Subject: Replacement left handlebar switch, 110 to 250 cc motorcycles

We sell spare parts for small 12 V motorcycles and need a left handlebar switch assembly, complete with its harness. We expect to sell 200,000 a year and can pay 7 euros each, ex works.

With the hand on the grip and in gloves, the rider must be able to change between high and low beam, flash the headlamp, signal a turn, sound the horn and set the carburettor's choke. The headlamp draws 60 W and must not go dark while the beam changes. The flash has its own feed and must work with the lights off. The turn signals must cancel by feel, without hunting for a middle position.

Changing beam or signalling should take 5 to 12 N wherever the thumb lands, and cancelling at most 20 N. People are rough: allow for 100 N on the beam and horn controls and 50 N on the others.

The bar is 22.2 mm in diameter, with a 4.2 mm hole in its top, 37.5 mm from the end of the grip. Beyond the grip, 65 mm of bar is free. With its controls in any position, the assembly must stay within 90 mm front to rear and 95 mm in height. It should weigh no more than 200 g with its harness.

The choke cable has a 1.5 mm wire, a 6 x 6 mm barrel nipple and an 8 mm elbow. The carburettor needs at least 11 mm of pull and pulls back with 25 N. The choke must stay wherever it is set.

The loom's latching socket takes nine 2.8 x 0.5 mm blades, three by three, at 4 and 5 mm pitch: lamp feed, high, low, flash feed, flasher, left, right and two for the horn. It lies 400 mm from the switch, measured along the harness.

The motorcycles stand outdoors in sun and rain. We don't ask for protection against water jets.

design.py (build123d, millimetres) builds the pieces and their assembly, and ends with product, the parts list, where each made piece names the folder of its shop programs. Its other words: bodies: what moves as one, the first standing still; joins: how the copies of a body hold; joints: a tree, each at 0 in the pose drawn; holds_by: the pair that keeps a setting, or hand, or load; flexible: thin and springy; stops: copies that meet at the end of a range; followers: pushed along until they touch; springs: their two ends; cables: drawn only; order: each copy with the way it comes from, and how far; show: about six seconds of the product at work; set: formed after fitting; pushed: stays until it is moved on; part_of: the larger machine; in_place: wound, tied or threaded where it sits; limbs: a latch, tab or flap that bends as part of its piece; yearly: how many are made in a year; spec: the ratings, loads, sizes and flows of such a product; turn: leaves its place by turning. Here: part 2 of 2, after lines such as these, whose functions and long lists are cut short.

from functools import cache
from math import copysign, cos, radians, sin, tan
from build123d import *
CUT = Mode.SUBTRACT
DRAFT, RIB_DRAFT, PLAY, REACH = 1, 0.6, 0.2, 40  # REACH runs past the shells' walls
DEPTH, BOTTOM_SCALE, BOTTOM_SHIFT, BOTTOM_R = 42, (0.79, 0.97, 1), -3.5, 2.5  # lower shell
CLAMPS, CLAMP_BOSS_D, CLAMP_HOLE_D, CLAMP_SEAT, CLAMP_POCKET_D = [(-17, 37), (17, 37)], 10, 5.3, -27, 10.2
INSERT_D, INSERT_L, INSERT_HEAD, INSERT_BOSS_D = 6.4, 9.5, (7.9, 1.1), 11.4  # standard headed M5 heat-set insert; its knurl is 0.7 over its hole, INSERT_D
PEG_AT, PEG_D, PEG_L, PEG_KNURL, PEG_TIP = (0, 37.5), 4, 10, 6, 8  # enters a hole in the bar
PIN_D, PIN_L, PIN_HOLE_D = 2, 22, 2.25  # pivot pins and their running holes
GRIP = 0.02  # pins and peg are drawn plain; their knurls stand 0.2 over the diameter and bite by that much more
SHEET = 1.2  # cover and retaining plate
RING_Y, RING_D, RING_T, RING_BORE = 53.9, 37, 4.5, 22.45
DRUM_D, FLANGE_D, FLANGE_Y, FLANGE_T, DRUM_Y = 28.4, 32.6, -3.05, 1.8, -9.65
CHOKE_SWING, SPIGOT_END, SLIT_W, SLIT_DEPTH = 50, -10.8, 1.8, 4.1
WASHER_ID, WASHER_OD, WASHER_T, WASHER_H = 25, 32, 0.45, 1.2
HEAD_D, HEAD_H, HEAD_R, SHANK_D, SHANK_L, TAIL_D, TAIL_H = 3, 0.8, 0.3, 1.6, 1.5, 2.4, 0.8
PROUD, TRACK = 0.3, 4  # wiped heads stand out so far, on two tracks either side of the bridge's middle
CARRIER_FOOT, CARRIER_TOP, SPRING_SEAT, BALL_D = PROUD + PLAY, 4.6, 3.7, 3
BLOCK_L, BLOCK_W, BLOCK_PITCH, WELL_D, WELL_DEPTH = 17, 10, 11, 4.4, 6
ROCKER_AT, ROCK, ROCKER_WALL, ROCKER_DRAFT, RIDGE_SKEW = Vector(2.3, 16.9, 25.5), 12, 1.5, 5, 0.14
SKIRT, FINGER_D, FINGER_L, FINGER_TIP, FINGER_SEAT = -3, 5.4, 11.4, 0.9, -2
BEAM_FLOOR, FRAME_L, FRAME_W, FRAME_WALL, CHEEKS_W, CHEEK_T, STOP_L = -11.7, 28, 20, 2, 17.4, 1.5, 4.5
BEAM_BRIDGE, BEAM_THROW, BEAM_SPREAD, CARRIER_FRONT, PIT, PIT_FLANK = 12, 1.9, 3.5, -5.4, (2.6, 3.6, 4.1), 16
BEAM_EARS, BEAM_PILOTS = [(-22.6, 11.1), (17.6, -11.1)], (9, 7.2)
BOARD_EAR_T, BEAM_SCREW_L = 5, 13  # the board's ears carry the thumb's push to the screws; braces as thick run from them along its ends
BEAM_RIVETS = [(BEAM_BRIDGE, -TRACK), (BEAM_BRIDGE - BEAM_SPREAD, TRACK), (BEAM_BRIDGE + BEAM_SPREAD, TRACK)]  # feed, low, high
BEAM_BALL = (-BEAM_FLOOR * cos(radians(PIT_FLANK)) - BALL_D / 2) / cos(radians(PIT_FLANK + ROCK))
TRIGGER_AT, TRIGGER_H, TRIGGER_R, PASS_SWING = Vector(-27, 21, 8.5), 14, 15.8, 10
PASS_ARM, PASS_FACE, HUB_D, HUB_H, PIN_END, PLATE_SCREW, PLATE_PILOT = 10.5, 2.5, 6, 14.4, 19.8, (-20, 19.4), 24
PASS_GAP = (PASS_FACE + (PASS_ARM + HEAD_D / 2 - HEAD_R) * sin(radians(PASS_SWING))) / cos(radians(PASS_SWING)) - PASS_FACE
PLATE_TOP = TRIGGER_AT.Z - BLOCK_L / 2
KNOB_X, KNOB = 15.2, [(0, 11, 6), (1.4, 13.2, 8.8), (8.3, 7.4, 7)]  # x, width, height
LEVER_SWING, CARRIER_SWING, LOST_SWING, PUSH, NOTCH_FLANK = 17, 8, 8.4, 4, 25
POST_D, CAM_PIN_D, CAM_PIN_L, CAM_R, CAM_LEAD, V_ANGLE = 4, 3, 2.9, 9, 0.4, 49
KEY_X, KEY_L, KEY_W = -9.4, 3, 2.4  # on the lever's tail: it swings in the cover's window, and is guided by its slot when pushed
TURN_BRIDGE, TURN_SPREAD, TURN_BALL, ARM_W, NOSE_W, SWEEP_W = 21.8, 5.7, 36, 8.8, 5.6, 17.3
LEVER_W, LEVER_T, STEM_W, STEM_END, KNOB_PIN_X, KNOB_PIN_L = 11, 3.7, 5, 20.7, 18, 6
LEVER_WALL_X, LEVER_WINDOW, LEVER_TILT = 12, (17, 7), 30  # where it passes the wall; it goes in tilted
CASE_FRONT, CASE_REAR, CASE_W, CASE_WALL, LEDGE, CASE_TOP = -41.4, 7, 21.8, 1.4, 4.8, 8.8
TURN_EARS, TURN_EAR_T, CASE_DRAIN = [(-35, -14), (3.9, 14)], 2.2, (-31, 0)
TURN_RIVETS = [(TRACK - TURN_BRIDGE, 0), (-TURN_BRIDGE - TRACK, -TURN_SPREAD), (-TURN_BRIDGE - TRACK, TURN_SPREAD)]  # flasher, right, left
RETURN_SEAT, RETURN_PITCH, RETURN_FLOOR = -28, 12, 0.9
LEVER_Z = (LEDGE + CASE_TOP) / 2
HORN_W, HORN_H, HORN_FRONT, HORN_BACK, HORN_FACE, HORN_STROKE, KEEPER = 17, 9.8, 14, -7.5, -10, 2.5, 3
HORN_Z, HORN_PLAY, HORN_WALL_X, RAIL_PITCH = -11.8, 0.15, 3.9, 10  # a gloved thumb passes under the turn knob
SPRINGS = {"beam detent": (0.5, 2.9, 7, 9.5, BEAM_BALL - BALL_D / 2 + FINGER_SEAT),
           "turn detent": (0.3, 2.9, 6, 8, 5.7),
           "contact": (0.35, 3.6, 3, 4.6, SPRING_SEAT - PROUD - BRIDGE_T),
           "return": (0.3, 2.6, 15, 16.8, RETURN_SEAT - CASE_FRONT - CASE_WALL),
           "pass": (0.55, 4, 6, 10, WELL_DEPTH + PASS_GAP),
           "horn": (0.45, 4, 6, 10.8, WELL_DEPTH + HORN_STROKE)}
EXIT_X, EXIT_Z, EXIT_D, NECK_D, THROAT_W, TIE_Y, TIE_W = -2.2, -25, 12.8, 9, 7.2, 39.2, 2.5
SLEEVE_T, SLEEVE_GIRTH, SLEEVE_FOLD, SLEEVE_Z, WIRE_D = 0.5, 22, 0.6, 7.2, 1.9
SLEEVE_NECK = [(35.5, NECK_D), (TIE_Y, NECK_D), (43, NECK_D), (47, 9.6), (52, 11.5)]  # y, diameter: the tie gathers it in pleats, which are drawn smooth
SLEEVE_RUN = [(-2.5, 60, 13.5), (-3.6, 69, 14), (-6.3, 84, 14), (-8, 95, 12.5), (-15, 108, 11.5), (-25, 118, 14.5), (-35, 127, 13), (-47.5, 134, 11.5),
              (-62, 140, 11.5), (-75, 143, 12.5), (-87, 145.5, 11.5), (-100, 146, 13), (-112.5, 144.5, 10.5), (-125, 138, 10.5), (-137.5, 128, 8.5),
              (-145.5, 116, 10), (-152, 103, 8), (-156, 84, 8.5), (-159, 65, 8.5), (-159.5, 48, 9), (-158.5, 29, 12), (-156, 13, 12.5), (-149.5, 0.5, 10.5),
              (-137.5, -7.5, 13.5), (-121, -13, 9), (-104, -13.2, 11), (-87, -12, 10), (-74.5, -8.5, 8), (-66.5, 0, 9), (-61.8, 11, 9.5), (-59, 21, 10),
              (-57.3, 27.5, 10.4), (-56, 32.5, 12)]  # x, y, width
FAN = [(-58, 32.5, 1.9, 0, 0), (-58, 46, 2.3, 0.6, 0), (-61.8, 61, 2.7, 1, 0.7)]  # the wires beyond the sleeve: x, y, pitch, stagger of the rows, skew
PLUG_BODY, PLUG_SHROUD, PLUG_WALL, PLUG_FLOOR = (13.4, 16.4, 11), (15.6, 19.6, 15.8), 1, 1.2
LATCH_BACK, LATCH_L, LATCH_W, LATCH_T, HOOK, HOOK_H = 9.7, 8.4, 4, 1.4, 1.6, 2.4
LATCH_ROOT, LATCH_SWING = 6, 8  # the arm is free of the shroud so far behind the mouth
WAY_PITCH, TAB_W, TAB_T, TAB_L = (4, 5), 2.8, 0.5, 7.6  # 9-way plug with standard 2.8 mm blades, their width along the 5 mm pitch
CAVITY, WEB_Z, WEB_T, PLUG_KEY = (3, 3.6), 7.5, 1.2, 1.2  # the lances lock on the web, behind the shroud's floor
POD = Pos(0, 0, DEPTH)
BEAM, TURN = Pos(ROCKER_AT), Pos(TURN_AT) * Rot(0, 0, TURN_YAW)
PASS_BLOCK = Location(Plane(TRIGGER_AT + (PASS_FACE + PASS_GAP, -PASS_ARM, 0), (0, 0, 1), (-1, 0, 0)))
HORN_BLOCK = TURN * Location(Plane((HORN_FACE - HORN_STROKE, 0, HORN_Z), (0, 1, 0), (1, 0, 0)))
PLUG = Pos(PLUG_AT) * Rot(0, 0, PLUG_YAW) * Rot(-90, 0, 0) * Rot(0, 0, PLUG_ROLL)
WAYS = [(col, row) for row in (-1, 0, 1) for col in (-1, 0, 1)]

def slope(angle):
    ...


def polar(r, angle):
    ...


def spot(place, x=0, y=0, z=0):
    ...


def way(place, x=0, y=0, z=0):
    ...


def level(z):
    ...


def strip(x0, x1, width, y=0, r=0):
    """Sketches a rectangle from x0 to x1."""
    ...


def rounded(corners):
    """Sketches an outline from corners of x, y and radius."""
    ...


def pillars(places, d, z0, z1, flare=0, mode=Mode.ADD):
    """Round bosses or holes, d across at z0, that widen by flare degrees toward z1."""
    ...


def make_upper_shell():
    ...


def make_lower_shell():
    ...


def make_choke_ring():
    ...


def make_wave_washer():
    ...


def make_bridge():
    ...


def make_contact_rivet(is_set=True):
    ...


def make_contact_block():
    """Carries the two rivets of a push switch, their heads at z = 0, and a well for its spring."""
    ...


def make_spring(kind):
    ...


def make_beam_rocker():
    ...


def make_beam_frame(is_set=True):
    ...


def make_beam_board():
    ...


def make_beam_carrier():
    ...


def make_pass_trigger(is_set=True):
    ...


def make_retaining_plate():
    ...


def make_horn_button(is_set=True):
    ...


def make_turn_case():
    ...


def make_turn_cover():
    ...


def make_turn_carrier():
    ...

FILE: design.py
def make_turn_lever():
    with BuildPart() as lever:
        with BuildSketch():
            side = [(-CAM_R + 0.4, 1.4), (-1, LEVER_W / 2), (CASE_REAR + 1, LEVER_W / 2), (KNOB_X, STEM_W / 2), (STEM_END, STEM_W / 2)]
            Polygon(*[(x, -y) for x, y in side], *side[::-1], align=None)
            with Locations((-CAM_R, 0)):
                Circle(CAM_PIN_D / 2)
        extrude(amount=LEVER_T / 2, both=True, taper=RIB_DRAFT)
        pillars([(-CAM_R, 0)], CAM_PIN_D - 0.06, -LEVER_T / 2, -LEVER_T / 2 - CAM_PIN_L)
        with BuildSketch(level(LEVER_T / 2)):
            strip(KEY_X, KEY_X + KEY_L, KEY_W, r=0.4)
        extrude(amount=SHEET + 0.1)
        with BuildSketch():
            with Locations((PUSH / 2, 0)):
                SlotOverall(POST_D + PUSH, POST_D + 0.1)
        extrude(amount=LEVER_T / 2, both=True, taper=-RIB_DRAFT, mode=CUT)
        with Locations((KNOB_PIN_X, 0)):
            Hole((PIN_D - GRIP) / 2)
    return lever.part


def make_return_plate():
    """Its V centres the lever and pushes it out again; its underside keeps the carrier and the detent's ball down."""
    apex, front, height = -CAM_R - CAM_PIN_D / 2 / sin(radians(V_ANGLE)), -CAM_R + 1.5, CASE_TOP - LEDGE - 0.15
    back, half, mouth = CASE_FRONT + CASE_WALL + PUSH, CASE_W / 2 - CASE_WALL - 0.15, (front - apex) * slope(V_ANGLE)
    with BuildPart() as plate:
        with BuildSketch():
            Polygon((back, -half), (front, -half), (front, -mouth), (apex, 0), (front, mouth), (front, half), (back, half), align=None)
        extrude(amount=height, taper=RIB_DRAFT)
        with BuildSketch(level(RETURN_FLOOR)):  # the springs' channels, and coring
            for side in (-1, 1):
                strip(back - 1, RETURN_SEAT, SPRINGS["return"][1] + 0.3, side * RETURN_PITCH / 2)
            strip(RETURN_SEAT + 1.5, apex - 1.5, 2 * half - 3, r=1)
            strip(back + 1.5, RETURN_SEAT, 6, r=1)
            for side in (-1, 1):
                strip(apex - 3, front - 1.5, 3.4, side * (half - 3.2), 1)
        extrude(amount=height, mode=CUT)
    return plate.part


def make_turn_knob():
    with BuildPart() as knob:
        for x, width, height in KNOB:
            with BuildSketch(Plane.YZ.offset(x)):
                RectangleRounded(width, height, 2)
        loft(ruled=True)
        fillet(knob.faces().sort_by(Axis.X)[-1].edges(), 1.8)
        fillet(knob.edges().filter_by(lambda e: abs(e.center().X - KNOB[1][0]) < 0.01), 1.5)
        with BuildSketch(Plane.YZ):  # socket
            Rectangle(STEM_W + 0.1, LEVER_T + 0.1)
        extrude(amount=STEM_END - KNOB_X + PLAY, mode=CUT)
        pillars([(KNOB_PIN_X - KNOB_X, 0)], PIN_D - GRIP, 0, -KNOB_PIN_L, 0, CUT)  # the cross pin goes in from below
    return knob.part


# ---- Harness

@cache
def sleeve_stations():
    """Along the sleeve, from inside the pod: a plane across it, its width and its height."""
    exit_z = DEPTH + EXIT_Z
    rows = [(Vector(EXIT_X, y, exit_z), d, d) for y, d in SLEEVE_NECK]
    rows += [(Vector(x, y, max(SLEEVE_Z, exit_z - 2 * k)), w, max(SLEEVE_GIRTH - w, 9)) for k, (x, y, w) in enumerate(SLEEVE_RUN)]
    path = Edge.make_spline([middle for middle, _, _ in rows])
    ways = [path.tangent_at(middle) if k >= len(SLEEVE_NECK) else Vector(0, 1, 0) for k, (middle, _, _) in enumerate(rows)]
    return [(Plane(middle, way.cross(Vector(0, 0, 1)), way), width, height) for (middle, width, height), way in zip(rows, ways)]


def sleeve_section(plane, width, height, fold, inset):
    """An oval, pinched toward one side (fold = 1 or -1) where the loose sleeve creases."""
    ring = [polar(1, a) for a in range(0, 360, 30)]
    points = [((width / 2 - inset) * c, (height / 2 * (1 - SLEEVE_FOLD * max(fold * c, 0) ** 2) - inset) * s) for c, s in ring]
    return Wire([Edge.make_spline([plane.from_local_coords(p) for p in points], periodic=True, parameters=list(range(13)))])


def make_sleeve():
    outer, inner = (Solid.make_loft([sleeve_section(plane, w, h, (-1) ** k * (w > 10.4 and k > len(SLEEVE_NECK)), inset) for k, (plane, w, h) in enumerate(sleeve_stations())])
                    for inset in (0, SLEEVE_T))
    return outer - inner


def make_cable_tie():
    r = NECK_D / 2 - 0.1
    with BuildPart() as tie:
        with BuildSketch():
            Circle(r + 1)
            strip(-2, 2, 4, r + 2, 0.6)
            Circle(r, mode=CUT)
        extrude(amount=TIE_W / 2, both=True)
    return tie.part


def latch_relief():
    """A notch in the shroud, into which the latch bends."""
    with BuildPart() as tool:
        with BuildSketch(level(PLUG_BODY[2] + PLUG_SHROUD[2])):
            strip(0, LATCH_BACK - LATCH_T, LATCH_W + 1.4)
        extrude(amount=-LATCH_ROOT, taper=RIB_DRAFT)
    return tool.part

def make_plug_housing():
    (body_w, body_h, step), (shroud_w, shroud_h, shroud_l) = PLUG_BODY, PLUG_SHROUD
    mouth, back = step + shroud_l, LATCH_BACK
    with BuildPart() as plug:
        with BuildSketch(level(step)):
            RectangleRounded(body_w + 0.2, body_h + 0.2, 0.8)
        extrude(amount=-step, taper=RIB_DRAFT)
        with BuildSketch(level(mouth)):
            RectangleRounded(shroud_w + 0.2, shroud_h + 0.2, 0.8)
            strip(0, back, LATCH_W)
        extrude(amount=-shroud_l, taper=RIB_DRAFT)
        for z, lean in ((mouth, 0), (mouth + LATCH_L, 0.1)):  # latch arm and hook
            with BuildSketch(level(z)):
                strip(back - LATCH_T + 2 * lean, back + lean, LATCH_W - 2 * lean)
        loft()
        with BuildSketch(Plane.XZ.shift_origin((back - 0.5, 0, mouth + LATCH_L))):
            rounded([(0, 0, 0), (0, -HOOK_H, 0), (HOOK + 0.5, -HOOK_H, 0), (HOOK + 0.5, 0.5 - HOOK_H, 0), (0.8, 0, 1.2)])
        extrude(amount=LATCH_W / 2 - 0.2, both=True)
        with BuildSketch(level(mouth)):
            RectangleRounded(shroud_w - 2 * PLUG_WALL + 0.2, shroud_h - 2 * PLUG_WALL + 0.2, 0.4)
            with Locations((PLUG_WALL - shroud_w / 2, WAY_PITCH[1] / 2)):  # key rib: the socket goes in one way only
                Rectangle(2 * PLUG_KEY, PLUG_KEY, mode=CUT)
        extrude(amount=PLUG_FLOOR - shroud_l, taper=RIB_DRAFT, mode=CUT)
        add(latch_relief(), mode=CUT)
        for start, end in ((0, WEB_Z), (step + PLUG_FLOOR, WEB_Z + WEB_T)):  # cavities for the blades' crimps and lances, and slots in the web
            with BuildSketch(level(start)):
                with GridLocations(*WAY_PITCH, 3, 3):
                    Rectangle(*CAVITY)
            extrude(amount=end - start, taper=RIB_DRAFT, mode=CUT)
        with BuildSketch():
            with GridLocations(*WAY_PITCH, 3, 3):
                Rectangle(TAB_T + 0.3, TAB_W + 0.15)
        extrude(amount=mouth, mode=CUT)
    return plug.part


def make_blade_terminal():
    shoulder, tip = WEB_Z - 0.05, PLUG_BODY[2] + PLUG_FLOOR + TAB_L
    with BuildPart() as blade:
        pillars([(0, 0)], WIRE_D + 0.7, 0.5, shoulder)
        pillars([(0, 0)], WIRE_D, 0.5, shoulder - 0.5, 0, CUT)
        with BuildSketch(level(tip)):
            Rectangle(TAB_T, TAB_W)
        extrude(amount=shoulder - 0.3 - tip)
        with BuildSketch(Plane.XZ.shift_origin((0, 0, WEB_Z + WEB_T + PLAY))):  # lance
            Polygon((0, 2.6), (0.65, 0), (1.05, 0), (0.25, 3.2), (0, 3.2), align=None)
        extrude(amount=0.5, both=True)
    return blade.part


# ---- Standard parts

def make_screw(d, length, head_d, head_h, point):
    with BuildPart() as screw:
        pillars([(0, 0)], head_d, 0, head_h)
        fillet(screw.edges().sort_by(Axis.Z)[-1], head_h / 2)
        pillars([(0, 0)], d, 0, -length)
        chamfer(screw.edges().sort_by(Axis.Z)[0], point)
        with BuildSketch(level(head_h)):
            Rectangle(d, d / 5)
            Rectangle(d / 5, d)
        extrude(amount=-head_h / 2, mode=CUT)
    return screw.part


def make_insert():  # drawn at its hole's size; the 7.1 mm knurl melts 0.35 a side into the nylon
    with BuildPart() as insert:
        pillars([(0, 0)], INSERT_D, 0, -INSERT_L)
        pillars([(0, 0)], INSERT_HEAD[0], 0, -INSERT_HEAD[1])
        Hole(2.5)
    return insert.part


def make_pin(d, length):
    with BuildPart() as pin:
        pillars([(0, 0)], d, 0, length)
        chamfer(pin.edges().filter_by(GeomType.CIRCLE), d / 10)
    return pin.part


# ---- Places in the product

ROCKER = POD * BEAM * Rot(0, ROCK, 0)
BOARD = POD * BEAM * Pos(0, 0, BEAM_FLOOR)
TRIGGER, CASE = POD * Pos(TRIGGER_AT), POD * TURN
DOWN, ALONG_X, BACK_X, ALONG_Y = Rot(180, 0, 0), Rot(0, 90, 0), Rot(0, -90, 0), Rot(-90, 0, 0)
RIVETS = [*[BOARD * Pos(x, y, PROUD) for x, y in BEAM_RIVETS], *[CASE * Pos(x, y, PROUD) for x, y in TURN_RIVETS],
          *[POD * block * Pos(side * BLOCK_PITCH / 2, 0, 0) for block in (PASS_BLOCK, HORN_BLOCK) for side in (-1, 1)]]
BLADES = [PLUG * Pos(col * WAY_PITCH[0], row * WAY_PITCH[1], 0) for col, row in WAYS]
LATCH_AT = Vector(LATCH_BACK - LATCH_T / 2, 0, PLUG_BODY[2] + PLUG_SHROUD[2] - LATCH_ROOT)
TURN_BALL_AT = CASE * Pos(-TURN_BALL, 0, CARRIER_TOP - BALL_D / 2)
SPRING_AT = {"Beam detent spring-1": ROCKER * Pos(0, 0, FINGER_SEAT) * DOWN,
             "Turn detent spring-1": TURN_BALL_AT * Pos(BALL_D / 2 + SPRINGS["turn detent"][4], 0, 0) * BACK_X,
             "Contact spring-1": BOARD * Pos(BEAM_BRIDGE - BEAM_THROW, 0, SPRING_SEAT) * DOWN,
             "Contact spring-2": CASE * Pos(-TURN_BRIDGE, 0, SPRING_SEAT) * DOWN,
             **{f"Return spring-{k}": CASE * Pos(CASE_FRONT + CASE_WALL, side * RETURN_PITCH / 2, LEDGE + RETURN_FLOOR + 1.4) * ALONG_X for k, side in ((1, -1), (2, 1))},
             "Pass spring-1": POD * PASS_BLOCK * Pos(0, 0, -WELL_DEPTH),
             "Horn spring-1": POD * HORN_BLOCK * Pos(0, 0, -WELL_DEPTH)}

if __name__ == "__main__":
    bridge, block, rivet, ball, blade = make_bridge(), make_contact_block(), make_contact_rivet(), Sphere(BALL_D / 2), make_blade_terminal()
    pin, insert, clamp_screw, screw = make_pin(PIN_D, PIN_L), make_insert(), make_screw(5, 35, 9.5, 3.7, 0.6), make_screw(2.9, 9.5, 5.5, 2.4, 1.1)
    contact_spring, return_spring, beam_screw = make_spring("contact"), make_spring("return"), make_screw(2.9, BEAM_SCREW_L, 5.5, 2.4, 1.1)
    assembly = Compound(children=[
        POD * make_upper_shell(),  # Upper shell-1
        POD * make_lower_shell(),  # Lower shell-1
        *[POD * Pos(x, y, 0) * DOWN * insert for x, y in CLAMPS],  # Insert
        *[POD * Pos(x, y, CLAMP_SEAT) * DOWN * clamp_screw for x, y in CLAMPS],  # Clamp screw
        POD * Pos(*PEG_AT, PEG_TIP) * make_pin(PEG_D, PEG_L),  # Locating peg-1
        POD * Pos(0, RING_Y, 0) * make_choke_ring(),  # Choke ring-1
        POD * Pos(0, RING_Y + DRUM_Y - WASHER_H + 0.1, 0) * ALONG_Y * make_wave_washer(),  # Wave washer-1
        ROCKER * make_beam_rocker(),  # Beam rocker-1
        BOARD * make_beam_frame(),  # Beam frame-1
        BOARD * make_beam_board(),  # Beam board-1
        BOARD * Pos(-BEAM_THROW, 0, 0) * make_beam_carrier(),  # Beam carrier-1
        POD * BEAM * Pos(0, -PIN_L / 2, 0) * ALONG_Y * pin,  # Pivot pin-1
        TRIGGER * make_pass_trigger(),  # Pass trigger-1
        POD * Pos(TRIGGER_AT.X, TRIGGER_AT.Y, PIN_END - PIN_L) * pin,  # Pivot pin-2
        POD * Pos(TRIGGER_AT.X, TRIGGER_AT.Y, PLATE_TOP - SHEET) * make_retaining_plate(),  # Retaining plate-1
        CASE * make_turn_case(),  # Turn case-1
        CASE * make_turn_carrier(),  # Turn carrier-1
        CASE * Pos(0, 0, LEVER_Z) * make_turn_lever(),  # Turn lever-1
        CASE * Pos(KNOB_X, 0, LEVER_Z) * make_turn_knob(),  # Turn knob-1
        CASE * Pos(KNOB_PIN_X, 0, LEVER_Z + LEVER_T / 2 - KNOB_PIN_L) * make_pin(PIN_D, KNOB_PIN_L),  # Knob pin-1
        CASE * Pos(0, 0, LEDGE) * make_return_plate(),  # Return plate-1
        CASE * Pos(0, 0, CASE_TOP) * make_turn_cover(),  # Turn cover-1
        CASE * Pos(0, 0, HORN_Z) * make_horn_button(),  # Horn button-1
        *[POD * place * block for place in (PASS_BLOCK, HORN_BLOCK)],  # Contact block
        *[place * rivet for place in RIVETS],  # Contact rivet
        BOARD * Pos(BEAM_BRIDGE - BEAM_THROW, 0, PROUD) * Rot(0, 0, 90) * bridge,  # Bridge-1
        CASE * Pos(-TURN_BRIDGE, 0, PROUD) * bridge,  # Bridge-2
        POD * PASS_BLOCK * Pos(0, 0, PASS_GAP) * bridge,  # Bridge-3
        POD * HORN_BLOCK * Pos(0, 0, HORN_STROKE) * bridge,  # Bridge-4
        *[place * ball for place in (ROCKER * Pos(0, 0, -BEAM_BALL), TURN_BALL_AT)],  # Detent ball
        SPRING_AT["Beam detent spring-1"] * make_spring("beam detent"),  # Beam detent spring-1
        SPRING_AT["Turn detent spring-1"] * make_spring("turn detent"),  # Turn detent spring-1
        *[SPRING_AT[f"Contact spring-{k}"] * contact_spring for k in (1, 2)],  # Contact spring
        *[SPRING_AT[f"Return spring-{k}"] * return_spring for k in (1, 2)],  # Return spring
        SPRING_AT["Pass spring-1"] * make_spring("pass"),  # Pass spring-1
        SPRING_AT["Horn spring-1"] * make_spring("horn"),  # Horn spring-1
        *[BOARD * Pos(x, y, -BOARD_EAR_T) * DOWN * beam_screw for x, y in BEAM_EARS],  # Long tapping screw
        POD * Pos(*PLATE_SCREW, PLATE_TOP - SHEET) * DOWN * screw,  # Tapping screw-1
        *[CASE * Pos(x, y, CASE_TOP + SHEET) * screw for x, y in TURN_EARS],  # Tapping screw
        Location() * make_sleeve(),  # Sleeve-1
        POD * Pos(EXIT_X, TIE_Y, EXIT_Z) * Rot(90, 0, -90) * make_cable_tie(),  # Cable tie-1
        PLUG * make_plug_housing(),  # Plug housing-1
        *[place * blade for place in BLADES],  # Blade terminal
    ])


def wire(colour, points, last):
    """A flexible wire through the points, which arrives along last."""
    ways = [points[1] - points[0], *[b - a for a, b in zip(points, points[2:])], last]
    return {"d": WIRE_D, "finish": f"{colour} plastic", "through": [["pod", p, w.normalized()] for p, w in zip(points, ways)]}


def from_rivet(number, route):
    """A rivet's tail, where the wire is soldered, and its route through the pod."""
    return [spot(RIVETS[number - 1], z=-HEAD_H - SHANK_L - TAIL_H), *[spot(POD, *p) for p in route]]


def lead(colour, rivet, col, row, route):
    """From a rivet, through the sleeve at its place in the bundle, to its blade."""
    bundle = [plane.from_local_coords((col * WIRE_D, row * WIRE_D)) for plane, _, _ in sleeve_stations()[:-2]]
    fan = [Vector(x + col * pitch - row * stagger, y + col * skew, SLEEVE_Z + 2.5 * stagger - row * pitch) for x, y, pitch, stagger, skew in FAN]
    blade = BLADES[WAYS.index((col, row))]
    return wire(colour, [*from_rivet(rivet, route), *bundle, *fan, spot(blade, z=-1), spot(blade, z=6)], way(PLUG, z=1))


def down_chute(lane):
    """Down the board's corner behind the bar, past the turn switch, and forward along the saddle rib."""
    x, y, z = 2 * (lane // 2), 2 * (lane % 2), 2.1 * lane
    return [(14.4 + x, 26.1 + y, 5), (14.4 + x, 26.1 + y, -1), (11.5 + x, 28.5 + y, -12), (10.5 + x, 28.7 + y, -15.5 - z), (7, 30.2, -17.5 - z), (3, 30.2, -18.3 - z)]


def over_shelf(lane):
    """From the PASS switch round the beam switch's frame, and rearward above the bar."""
    x, z = -13.2 - 2 * lane, 16.5 + 2 * lane
    return [(x, 18, 16.2), (x, 27.6, 16.7), (x + 1.6, 30, z), (-8, 30.6, z), (10 + 4 * lane, 30.2, z), (14.6 + 4 * lane, 28.1, 15.6), (15.2 + 4 * lane, 28, 11.5)]


CABLES = [lead("#f26419", 1, 1, -1, [(14.6, 13.8, 9), (16, 21, 7), *down_chute(2), (-0.3, 32.4, -23.1)]),  # lamp feed
          lead("#12a07c", 2, -1, -1, [(11.8, 21.1, 9.6), (14.2, 22.8, 8.6), *down_chute(0), (-2.2, 30.4, -19.8), (-4.1, 32.4, -23.1)]),  # low beam
          lead("#9a9a9a", 3, 1, 0, [(17.9, 22, 9.2), (18.2, 26.6, 7.4), *down_chute(3), (0.2, 31.4, -25), (-0.3, 33.4, -25)]),  # high beam
          lead("black", 4, 0, 0, [(-4.2, 19, -25.8), (-3.4, 25, -25.6), (-2.3, 32, -25)]),  # flasher
          lead("#5aa0d8", 5, -1, 0, [(-12.2, 14.8, -25.8), (-7.4, 24, -25.6), (-4.1, 31, -25)]),  # right
          lead("#6fb1dd", 6, -1, 1, [(-10.6, 25.4, -26), (-6.2, 29.2, -27.4), (-4.1, 32, -26.9)]),  # left
          lead("#2b4fb5", 7, 0, -1, [(-17, 11.2, 3), (-14.6, 15.4, 6), (-13.4, 15.4, 12.5), *over_shelf(0), *down_chute(1), (-0.4, 30.5, -21.2), (-2.2, 32.4, -23.1)]),  # PASS feed
          lead("#5a3a28", 9, 0, 1, [(-4.8, 12.4, -33.4), (-7.4, 13.6, -33.4), (-8, 17, -33), (-7, 23, -31), (-3.4, 28.4, -28), (-2.2, 32, -26.9)]),  # horn
          lead("#27408b", 10, 1, 1, [(-3.2, 23.6, -33), (-3.6, 26.6, -31), (-0.8, 30.2, -27.8), (-0.3, 32.4, -26.9)]),  # horn's return
          wire("#9a9a9a", [*from_rivet(8, [(-17, 11.2, 14.2), (-15.2, 14.6, 15), *over_shelf(1), (20, 25.6, 9.8), (19.6, 22, 9.2)]), *from_rivet(3, [])], Vector(-1, 0, 1))]  # PASS to high beam


def made(folder, material, finish):
    return {"folder": folder, "material": material, "finish": finish}


def spring(copy, kind, first, second):
    return {"copy": copy, "from": [first, spot(SPRING_AT[copy])], "to": [second, spot(SPRING_AT[copy], z=SPRINGS[kind][4])]}


def put(copies, way_in, travel=60):
    return {"put": copies, "from": way_in, "travel": travel}


def numbered(name, *numbers):
    return [f"{name}-{n}" for n in numbers]


NYLON, ACETAL = "PA6-GF30", "acetal (POM)"  # acetal and ABS that see the sun are UV-stabilised grades
PHENOLIC = "bakelite"  # carries the rivets, as it doesn't soften when they are soldered
STRONG_PHENOLIC = "bakelite PF-GF30"  # with glass fibre, for the board that carries the thumb's push
SHELL_BLACK, DARK = "#2b2c2f plastic", "#1f1a18 plastic"
LEVER_N, PUSH_N = 50, 100  # a finger's hard pull on a lever; a thumb's full push on a control at its stop
ABOVE, BELOW, REARWARD, FORWARD = [0, 0, 1], [0, 0, -1], way(TURN, x=1), way(TURN, x=-1)

product = {
    "name": "Handlebar switch pod with choke lever", "yearly": 200000, "part_of": "motorcycle",
    "pieces": {
        "Upper shell": made("upper_shell", NYLON, SHELL_BLACK), "Lower shell": made("lower_shell", NYLON, SHELL_BLACK),
        "Choke ring": made("choke_ring", ACETAL, SHELL_BLACK), "Beam rocker": made("beam_rocker", "ABS", "#0d0d0e plastic"),
        "Beam frame": {**made("beam_frame", NYLON, SHELL_BLACK), "set": True}, "Beam board": made("beam_board", STRONG_PHENOLIC, DARK), "Beam carrier": made("beam_carrier", ACETAL, "white plastic"),
        "Pass trigger": {**made("pass_trigger", ACETAL, "#f0b010 plastic"), "set": True}, "Retaining plate": made("retaining_plate", "steel DC01", "zinc steel"),
        "Turn case": made("turn_case", PHENOLIC, DARK), "Turn cover": made("turn_cover", "steel DC01", "zinc steel"), "Turn carrier": made("turn_carrier", ACETAL, "white plastic"),
        "Turn lever": made("turn_lever", NYLON, SHELL_BLACK), "Turn knob": made("turn_knob", "ABS", "#1c1c1f plastic"), "Return plate": made("return_plate", ACETAL, "white plastic"),
        "Horn button": {**made("horn_button", "ABS", "#1c1c1f plastic"), "set": True}, "Contact block": made("contact_block", PHENOLIC, DARK),
        "Bridge": made("bridge", "brass C260", "silver"), "Contact rivet": {**made("contact_rivet", "brass C260", "silver"), "set": True},
        **{f"{kind.capitalize()} spring": made(f"{kind.replace(' ', '_')}_spring", "stainless spring steel 301", "steel") for kind in SPRINGS},
        **{name: made(name.lower().replace(" ", "_"), "cold-heading steel C10C", "zinc steel") for name in ("Locating peg", "Pivot pin", "Knob pin")},
        "Plug housing": made("plug_housing", "PA6", "#d5dfcb plastic"),
        "Clamp screw": {"bought": "ISO7045 M5x35"},  # with a thread-locking patch
        "Insert": {"bought": "headed brass heat-set insert M5 x 9.5, knurl 7.1 for a 6.4 hole", "material": "brass C360", "finish": "brass",
                   "threads": [{"male": False, "d": 5, "pitch": 0.8, "from": [0, 0, 0], "to": [0, 0, -INSERT_L]}]},
        "Tapping screw": {"bought": "TAPPING 2.9x9.5"}, "Long tapping screw": {"bought": f"TAPPING 2.9x{BEAM_SCREW_L}"}, "Detent ball": {"bought": "BALL 3"},
        "Wave washer": {"bought": "wave washer 25 x 32 x 0.45, three waves, 1.8 high when free", "material": "stainless spring steel 301", "finish": "steel", "flexible": True},
        "Sleeve": {"bought": "soft PVC sleeving 10 x 0.5", "material": "PVC", "finish": "#141416 plastic", "flexible": True},
        "Cable tie": {"bought": "cable tie 2.5 x 100", "material": "PA6", "finish": "white plastic", "flexible": True},
        "Blade terminal": {"bought": "crimp blade terminal 2.8 x 0.5 with lance", "material": "brass C260", "finish": "brass", "flexible": True}},  # only the lance springs
    "bodies": {
        "pod": ["Lower shell-1"], "choke ring": ["Choke ring-1"],
        "rocker": ["Beam rocker-1"], "beam ball": ["Detent ball-1"], "beam carrier": ["Beam carrier-1"], "beam bridge": ["Bridge-1"],
        "trigger": ["Pass trigger-1", "Bridge-3"], "button": ["Horn button-1", "Bridge-4"],  # these two bridges rock 5 degrees either way on their seats
        "lever": ["Turn lever-1", "Turn knob-1", "Knob pin-1"], "turn carrier": ["Turn carrier-1"], "turn bridge": ["Bridge-2"],
        "turn ball": ["Detent ball-2"], "return plate": ["Return plate-1"]},
    "joins": [
        *[[copy, "Upper shell-1", "press"] for copy in numbered("Insert", 1, 2)],  # knurled and set in hot
        ["Locating peg-1", "Upper shell-1", "press"], ["Pivot pin-2", "Upper shell-1", "press"], ["Pivot pin-1", "Beam frame-1", "press"],
        ["Knob pin-1", "Turn lever-1", "press"], ["Knob pin-1", "Turn knob-1", "press"],
        *[[f"Contact rivet-{k + 1}", board, "stake"] for k, board in enumerate(3 * ["Beam board-1"] + 3 * ["Turn case-1"] + 2 * ["Contact block-1"] + 2 * ["Contact block-2"])],
        ["Beam frame-1", "Beam board-1", "stake"], ["Pass trigger-1", "Bridge-3", "stake"], ["Horn button-1", "Bridge-4", "stake"],
        ["Cable tie-1", "Sleeve-1", "clamp"], ["Sleeve-1", "Lower shell-1", "snap"],  # under the throat of its seat; a pull goes through the tie to the partition
        *[[copy, "Plug housing-1", "snap"] for copy in numbered("Blade terminal", *range(1, 10))]],

    "joints": [
        {"name": "choke", "type": "hinge", "on": "pod", "moves": "choke ring", "at": spot(POD, y=RING_Y), "axis": [0, 1, 0], "range": [-CHOKE_SWING, 0], "holds_by": ["Wave washer-1", "Choke ring-1"]},
        {"name": "beam", "type": "hinge", "on": "pod", "moves": "rocker", "at": spot(ROCKER), "axis": [0, 1, 0], "range": [-2 * ROCK, 0], "holds_by": ["Detent ball-1", "Beam board-1"]},
        {"name": "beam detent", "type": "slide", "on": "rocker", "moves": "beam ball", "at": spot(ROCKER, z=-BEAM_BALL), "axis": way(ROCKER, z=1), "range": [0, 1]},
        {"name": "beam contact", "type": "slide", "on": "pod", "moves": "beam carrier", "at": spot(BOARD, z=2), "axis": [1, 0, 0], "range": [-PLAY, 2 * BEAM_THROW + PLAY]},
        # The wiped bridges also tilt a little on their springs
        {"name": "beam wiper", "type": "slide", "on": "beam carrier", "moves": "beam bridge", "at": spot(SPRING_AT["Contact spring-1"]), "axis": ABOVE, "range": [0, 0.3]},
        {"name": "turn wiper", "type": "slide", "on": "turn carrier", "moves": "turn bridge", "at": spot(SPRING_AT["Contact spring-2"]), "axis": ABOVE, "range": [0, 0.3]},
        {"name": "pass", "type": "hinge", "on": "pod", "moves": "trigger", "at": spot(TRIGGER), "axis": ABOVE, "range": [0, PASS_SWING]},
        {"name": "horn", "type": "slide", "on": "pod", "moves": "button", "at": spot(CASE, 5, 0, HORN_Z), "axis": FORWARD, "range": [0, HORN_STROKE]},
        {"name": "signal", "type": "turn-slide", "on": "pod", "moves": "lever", "at": spot(CASE, z=LEVER_Z), "axis": FORWARD, "about": ABOVE, "range": {"slide": [0, PUSH], "turn": [-LEVER_SWING, LEVER_SWING]}},
        {"name": "turn contact", "type": "hinge", "on": "pod", "moves": "turn carrier", "at": spot(CASE, z=2), "axis": ABOVE, "range": [-CARRIER_SWING, CARRIER_SWING], "holds_by": ["Detent ball-2", "Turn case-1"]},
        {"name": "turn detent", "type": "slide", "on": "turn carrier", "moves": "turn ball", "at": spot(TURN_BALL_AT), "axis": REARWARD, "range": [0, 1]},
        {"name": "centring", "type": "slide", "on": "pod", "moves": "return plate", "at": spot(CASE, -20, 0, LEVER_Z), "axis": FORWARD, "range": [0, PUSH]}],
    "followers": [
        {"joint": "beam detent", "between": ["Detent ball-1", "Beam board-1"], "toward": -1},
        {"joint": "beam contact", "between": ["Beam carrier-1", "Beam rocker-1"], "pushed": True},
        {"joint": "turn contact", "between": ["Turn carrier-1", "Turn lever-1"], "pushed": True},
        {"joint": "turn detent", "between": ["Detent ball-2", "Turn case-1"], "toward": -1},
        {"joint": "beam wiper", "between": ["Bridge-1", "Contact rivet-1"], "toward": -1},
        {"joint": "turn wiper", "between": ["Bridge-2", "Contact rivet-4"], "toward": -1},
        {"joint": "centring", "between": ["Return plate-1", "Turn lever-1"], "toward": -1}],
    "stops": [{"joint": joint, "at": value, "between": [first, second]} for joint, value, first, second in (
        ("choke", 0, "Choke ring-1", "Upper shell-1"), ("choke", -CHOKE_SWING, "Choke ring-1", "Lower shell-1"),
        ("beam", 0, "Beam rocker-1", "Beam frame-1"), ("beam", -2 * ROCK, "Beam rocker-1", "Beam frame-1"),
        ("pass", 0, "Pass trigger-1", "Upper shell-1"), ("pass", PASS_SWING, "Bridge-3", "Contact rivet-7"),
        ("horn", 0, "Horn button-1", "Turn case-1"), ("horn", HORN_STROKE, "Bridge-4", "Contact rivet-9"),
        ("signal.slide", 0, "Turn lever-1", "Turn case-1"), ("signal.slide", PUSH, "Turn lever-1", "Turn case-1"),
        ("signal.turn", -LEVER_SWING, "Turn lever-1", "Turn case-1"), ("signal.turn", LEVER_SWING, "Turn lever-1", "Turn case-1"))],
    "springs": [spring("Beam detent spring-1", "beam detent", "rocker", "beam ball"), spring("Turn detent spring-1", "turn detent", "turn carrier", "turn ball"),
                spring("Contact spring-1", "contact", "beam carrier", "beam bridge"), spring("Contact spring-2", "contact", "turn carrier", "turn bridge"),
                spring("Return spring-1", "return", "pod", "return plate"), spring("Return spring-2", "return", "pod", "return plate"),
                spring("Pass spring-1", "pass", "pod", "trigger"), spring("Horn spring-1", "horn", "pod", "button")],
    "limbs": [{"name": "latch", "of": "Plug housing-1", "box": [LATCH_AT - (1, LATCH_W / 2 + 0.3, 0), LATCH_AT + (3, LATCH_W / 2 + 0.3, LATCH_ROOT + LATCH_L + 1)],
               "at": spot(PLUG, *LATCH_AT), "axis": way(PLUG, y=-1), "range": [0, LATCH_SWING]}],
    "cables": CABLES,  # 0.75 mm2; the solder on the rivets and the blades' crimps aren't drawn
    "order": [  # the harness is soldered to its boards before they go in; grease lubricates the switches and holds their loose parts meanwhile
        {"group": "board", "steps": [{"put": ["Beam board-1"]}, put(numbered("Contact rivet", 1, 2, 3), ABOVE)]},
        {"group": "beam switch", "steps": [
            {"put": ["Beam frame-1"]}, put(["Beam rocker-1"], ABOVE), put(["Pivot pin-1"], [0, 1, 0]), put(["Beam detent spring-1"], way(ROCKER, z=-1)), put(["Detent ball-1"], way(ROCKER, z=-1)),
            put(["Beam carrier-1"], BELOW), put(["Contact spring-1"], BELOW), put(["Bridge-1"], BELOW), put(["@board"], BELOW)]},
        {"group": "case", "steps": [{"put": ["Turn case-1"]}, put(numbered("Contact rivet", 4, 5, 6), ABOVE)]},
        {"group": "pass block", "steps": [{"put": ["Contact block-1"]}, put(numbered("Contact rivet", 7, 8), [-1, 0, 0]), put(["Pass spring-1"], [-1, 0, 0])]},
        {"group": "horn block", "steps": [{"put": ["Contact block-2"]}, put(numbered("Contact rivet", 9, 10), REARWARD), put(["Horn spring-1"], REARWARD)]},
        {"group": "trigger", "steps": [{"put": ["Pass trigger-1"]}, put(["Bridge-3"], [1, 0, 0])]},
        {"group": "button", "steps": [{"put": ["Horn button-1"]}, put(["Bridge-4"], FORWARD)]},
        {"group": "turn carrier", "steps": [{"put": ["Turn carrier-1"]}, put(["Contact spring-2"], BELOW), put(["Bridge-2"], BELOW)]},
        {"group": "choke", "steps": [{"put": ["Choke ring-1"]}, put(["Wave washer-1"], [0, -1, 0])]},
        {"group": "plug", "steps": [{"put": ["Plug housing-1"]}, put(numbered("Blade terminal", *range(1, 10)), way(PLUG, z=-1), 25)]},
        {"group": "harness", "steps": [{"put": ["Sleeve-1"]}, {"put": ["Cable tie-1"], "in_place": "tied"}]},
        {"group": "upper half", "steps": [
            {"put": ["Upper shell-1"]}, put(["Insert-1", "Insert-2", "Locating peg-1"], BELOW), put(["@beam switch"], BELOW), put(numbered("Long tapping screw", 1, 2), BELOW),
            put(["@pass block"], BELOW), put(["@trigger"], [-1, 0, 0]), put(["Pivot pin-2"], BELOW), put(["Retaining plate-1"], BELOW), put(["Tapping screw-1"], BELOW),
            {**put(["@choke"], BELOW), "turn": {"at": spot(POD), "axis": [0, 1, 0], "angle": -125}}]},
        {"put": ["Lower shell-1"]}, put(["@harness"], ABOVE), put(["@horn block"], ABOVE), put(["@button"], REARWARD), put(["@case"], ABOVE), put(["@turn carrier"], ABOVE),
        put(["Turn detent spring-1"], ABOVE), put(["Detent ball-2"], ABOVE),
        {"put": ["Turn lever-1"], "turn": {"at": spot(CASE, LEVER_WALL_X, 0, CASE_TOP), "axis": way(TURN, y=1), "angle": LEVER_TILT}, "from": way(TURN * Rot(0, LEVER_TILT, 0), x=-1), "travel": 45},
        put(["Return plate-1"], ABOVE), put(numbered("Return spring", 1, 2), ABOVE), put(["Turn cover-1"], ABOVE), put(numbered("Tapping screw", 2, 3), ABOVE), put(["Turn knob-1"], REARWARD), put(["Knob pin-1"], BELOW),
        put(["@plug"], ABOVE), put(["@upper half"], ABOVE), put(numbered("Clamp screw", 1, 2), BELOW)],
    "show": [{"move": {"beam": -2 * ROCK}, "seconds": 0.6}, {"move": {"beam": 0}, "seconds": 0.6}, {"move": {"pass": PASS_SWING}, "seconds": 0.4}, {"move": {"pass": 0}, "seconds": 0.4},
             {"move": {"signal.turn": LEVER_SWING}, "seconds": 0.5}, {"move": {"signal.turn": 0}, "seconds": 0.4}, {"move": {"signal.slide": PUSH}, "seconds": 0.4}, {"move": {"signal.slide": 0}, "seconds": 0.3},
             {"move": {"horn": HORN_STROKE}, "seconds": 0.4}, {"move": {"horn": 0}, "seconds": 0.3}, {"move": {"choke": -CHOKE_SWING}, "seconds": 1}, {"move": {"choke": 0}, "seconds": 1}],
    "spec": {"volts": 12, "watts": 60, "grams": 150,  # watts: the headlamp that it switches; battery, fuse, lamps and horn are the motorcycle's
             "work": [{"drive": "beam", "by": "finger", "out": "beam contact", "travel": 2 * BEAM_THROW}],
             "loads": [{"joint": "choke", "newtons": LEVER_N}, {"joint": "pass", "newtons": LEVER_N}, {"joint": "horn", "newtons": PUSH_N},
                       {"on": "Beam rocker-1", "newtons": PUSH_N, "way": BELOW, "at": spot(ROCKER, 15, 0, 7)},
                       {"on": "Turn knob-1", "newtons": LEVER_N, "way": BELOW, "at": spot(CASE, STEM_END, 0, LEVER_Z + 4)}]},
}
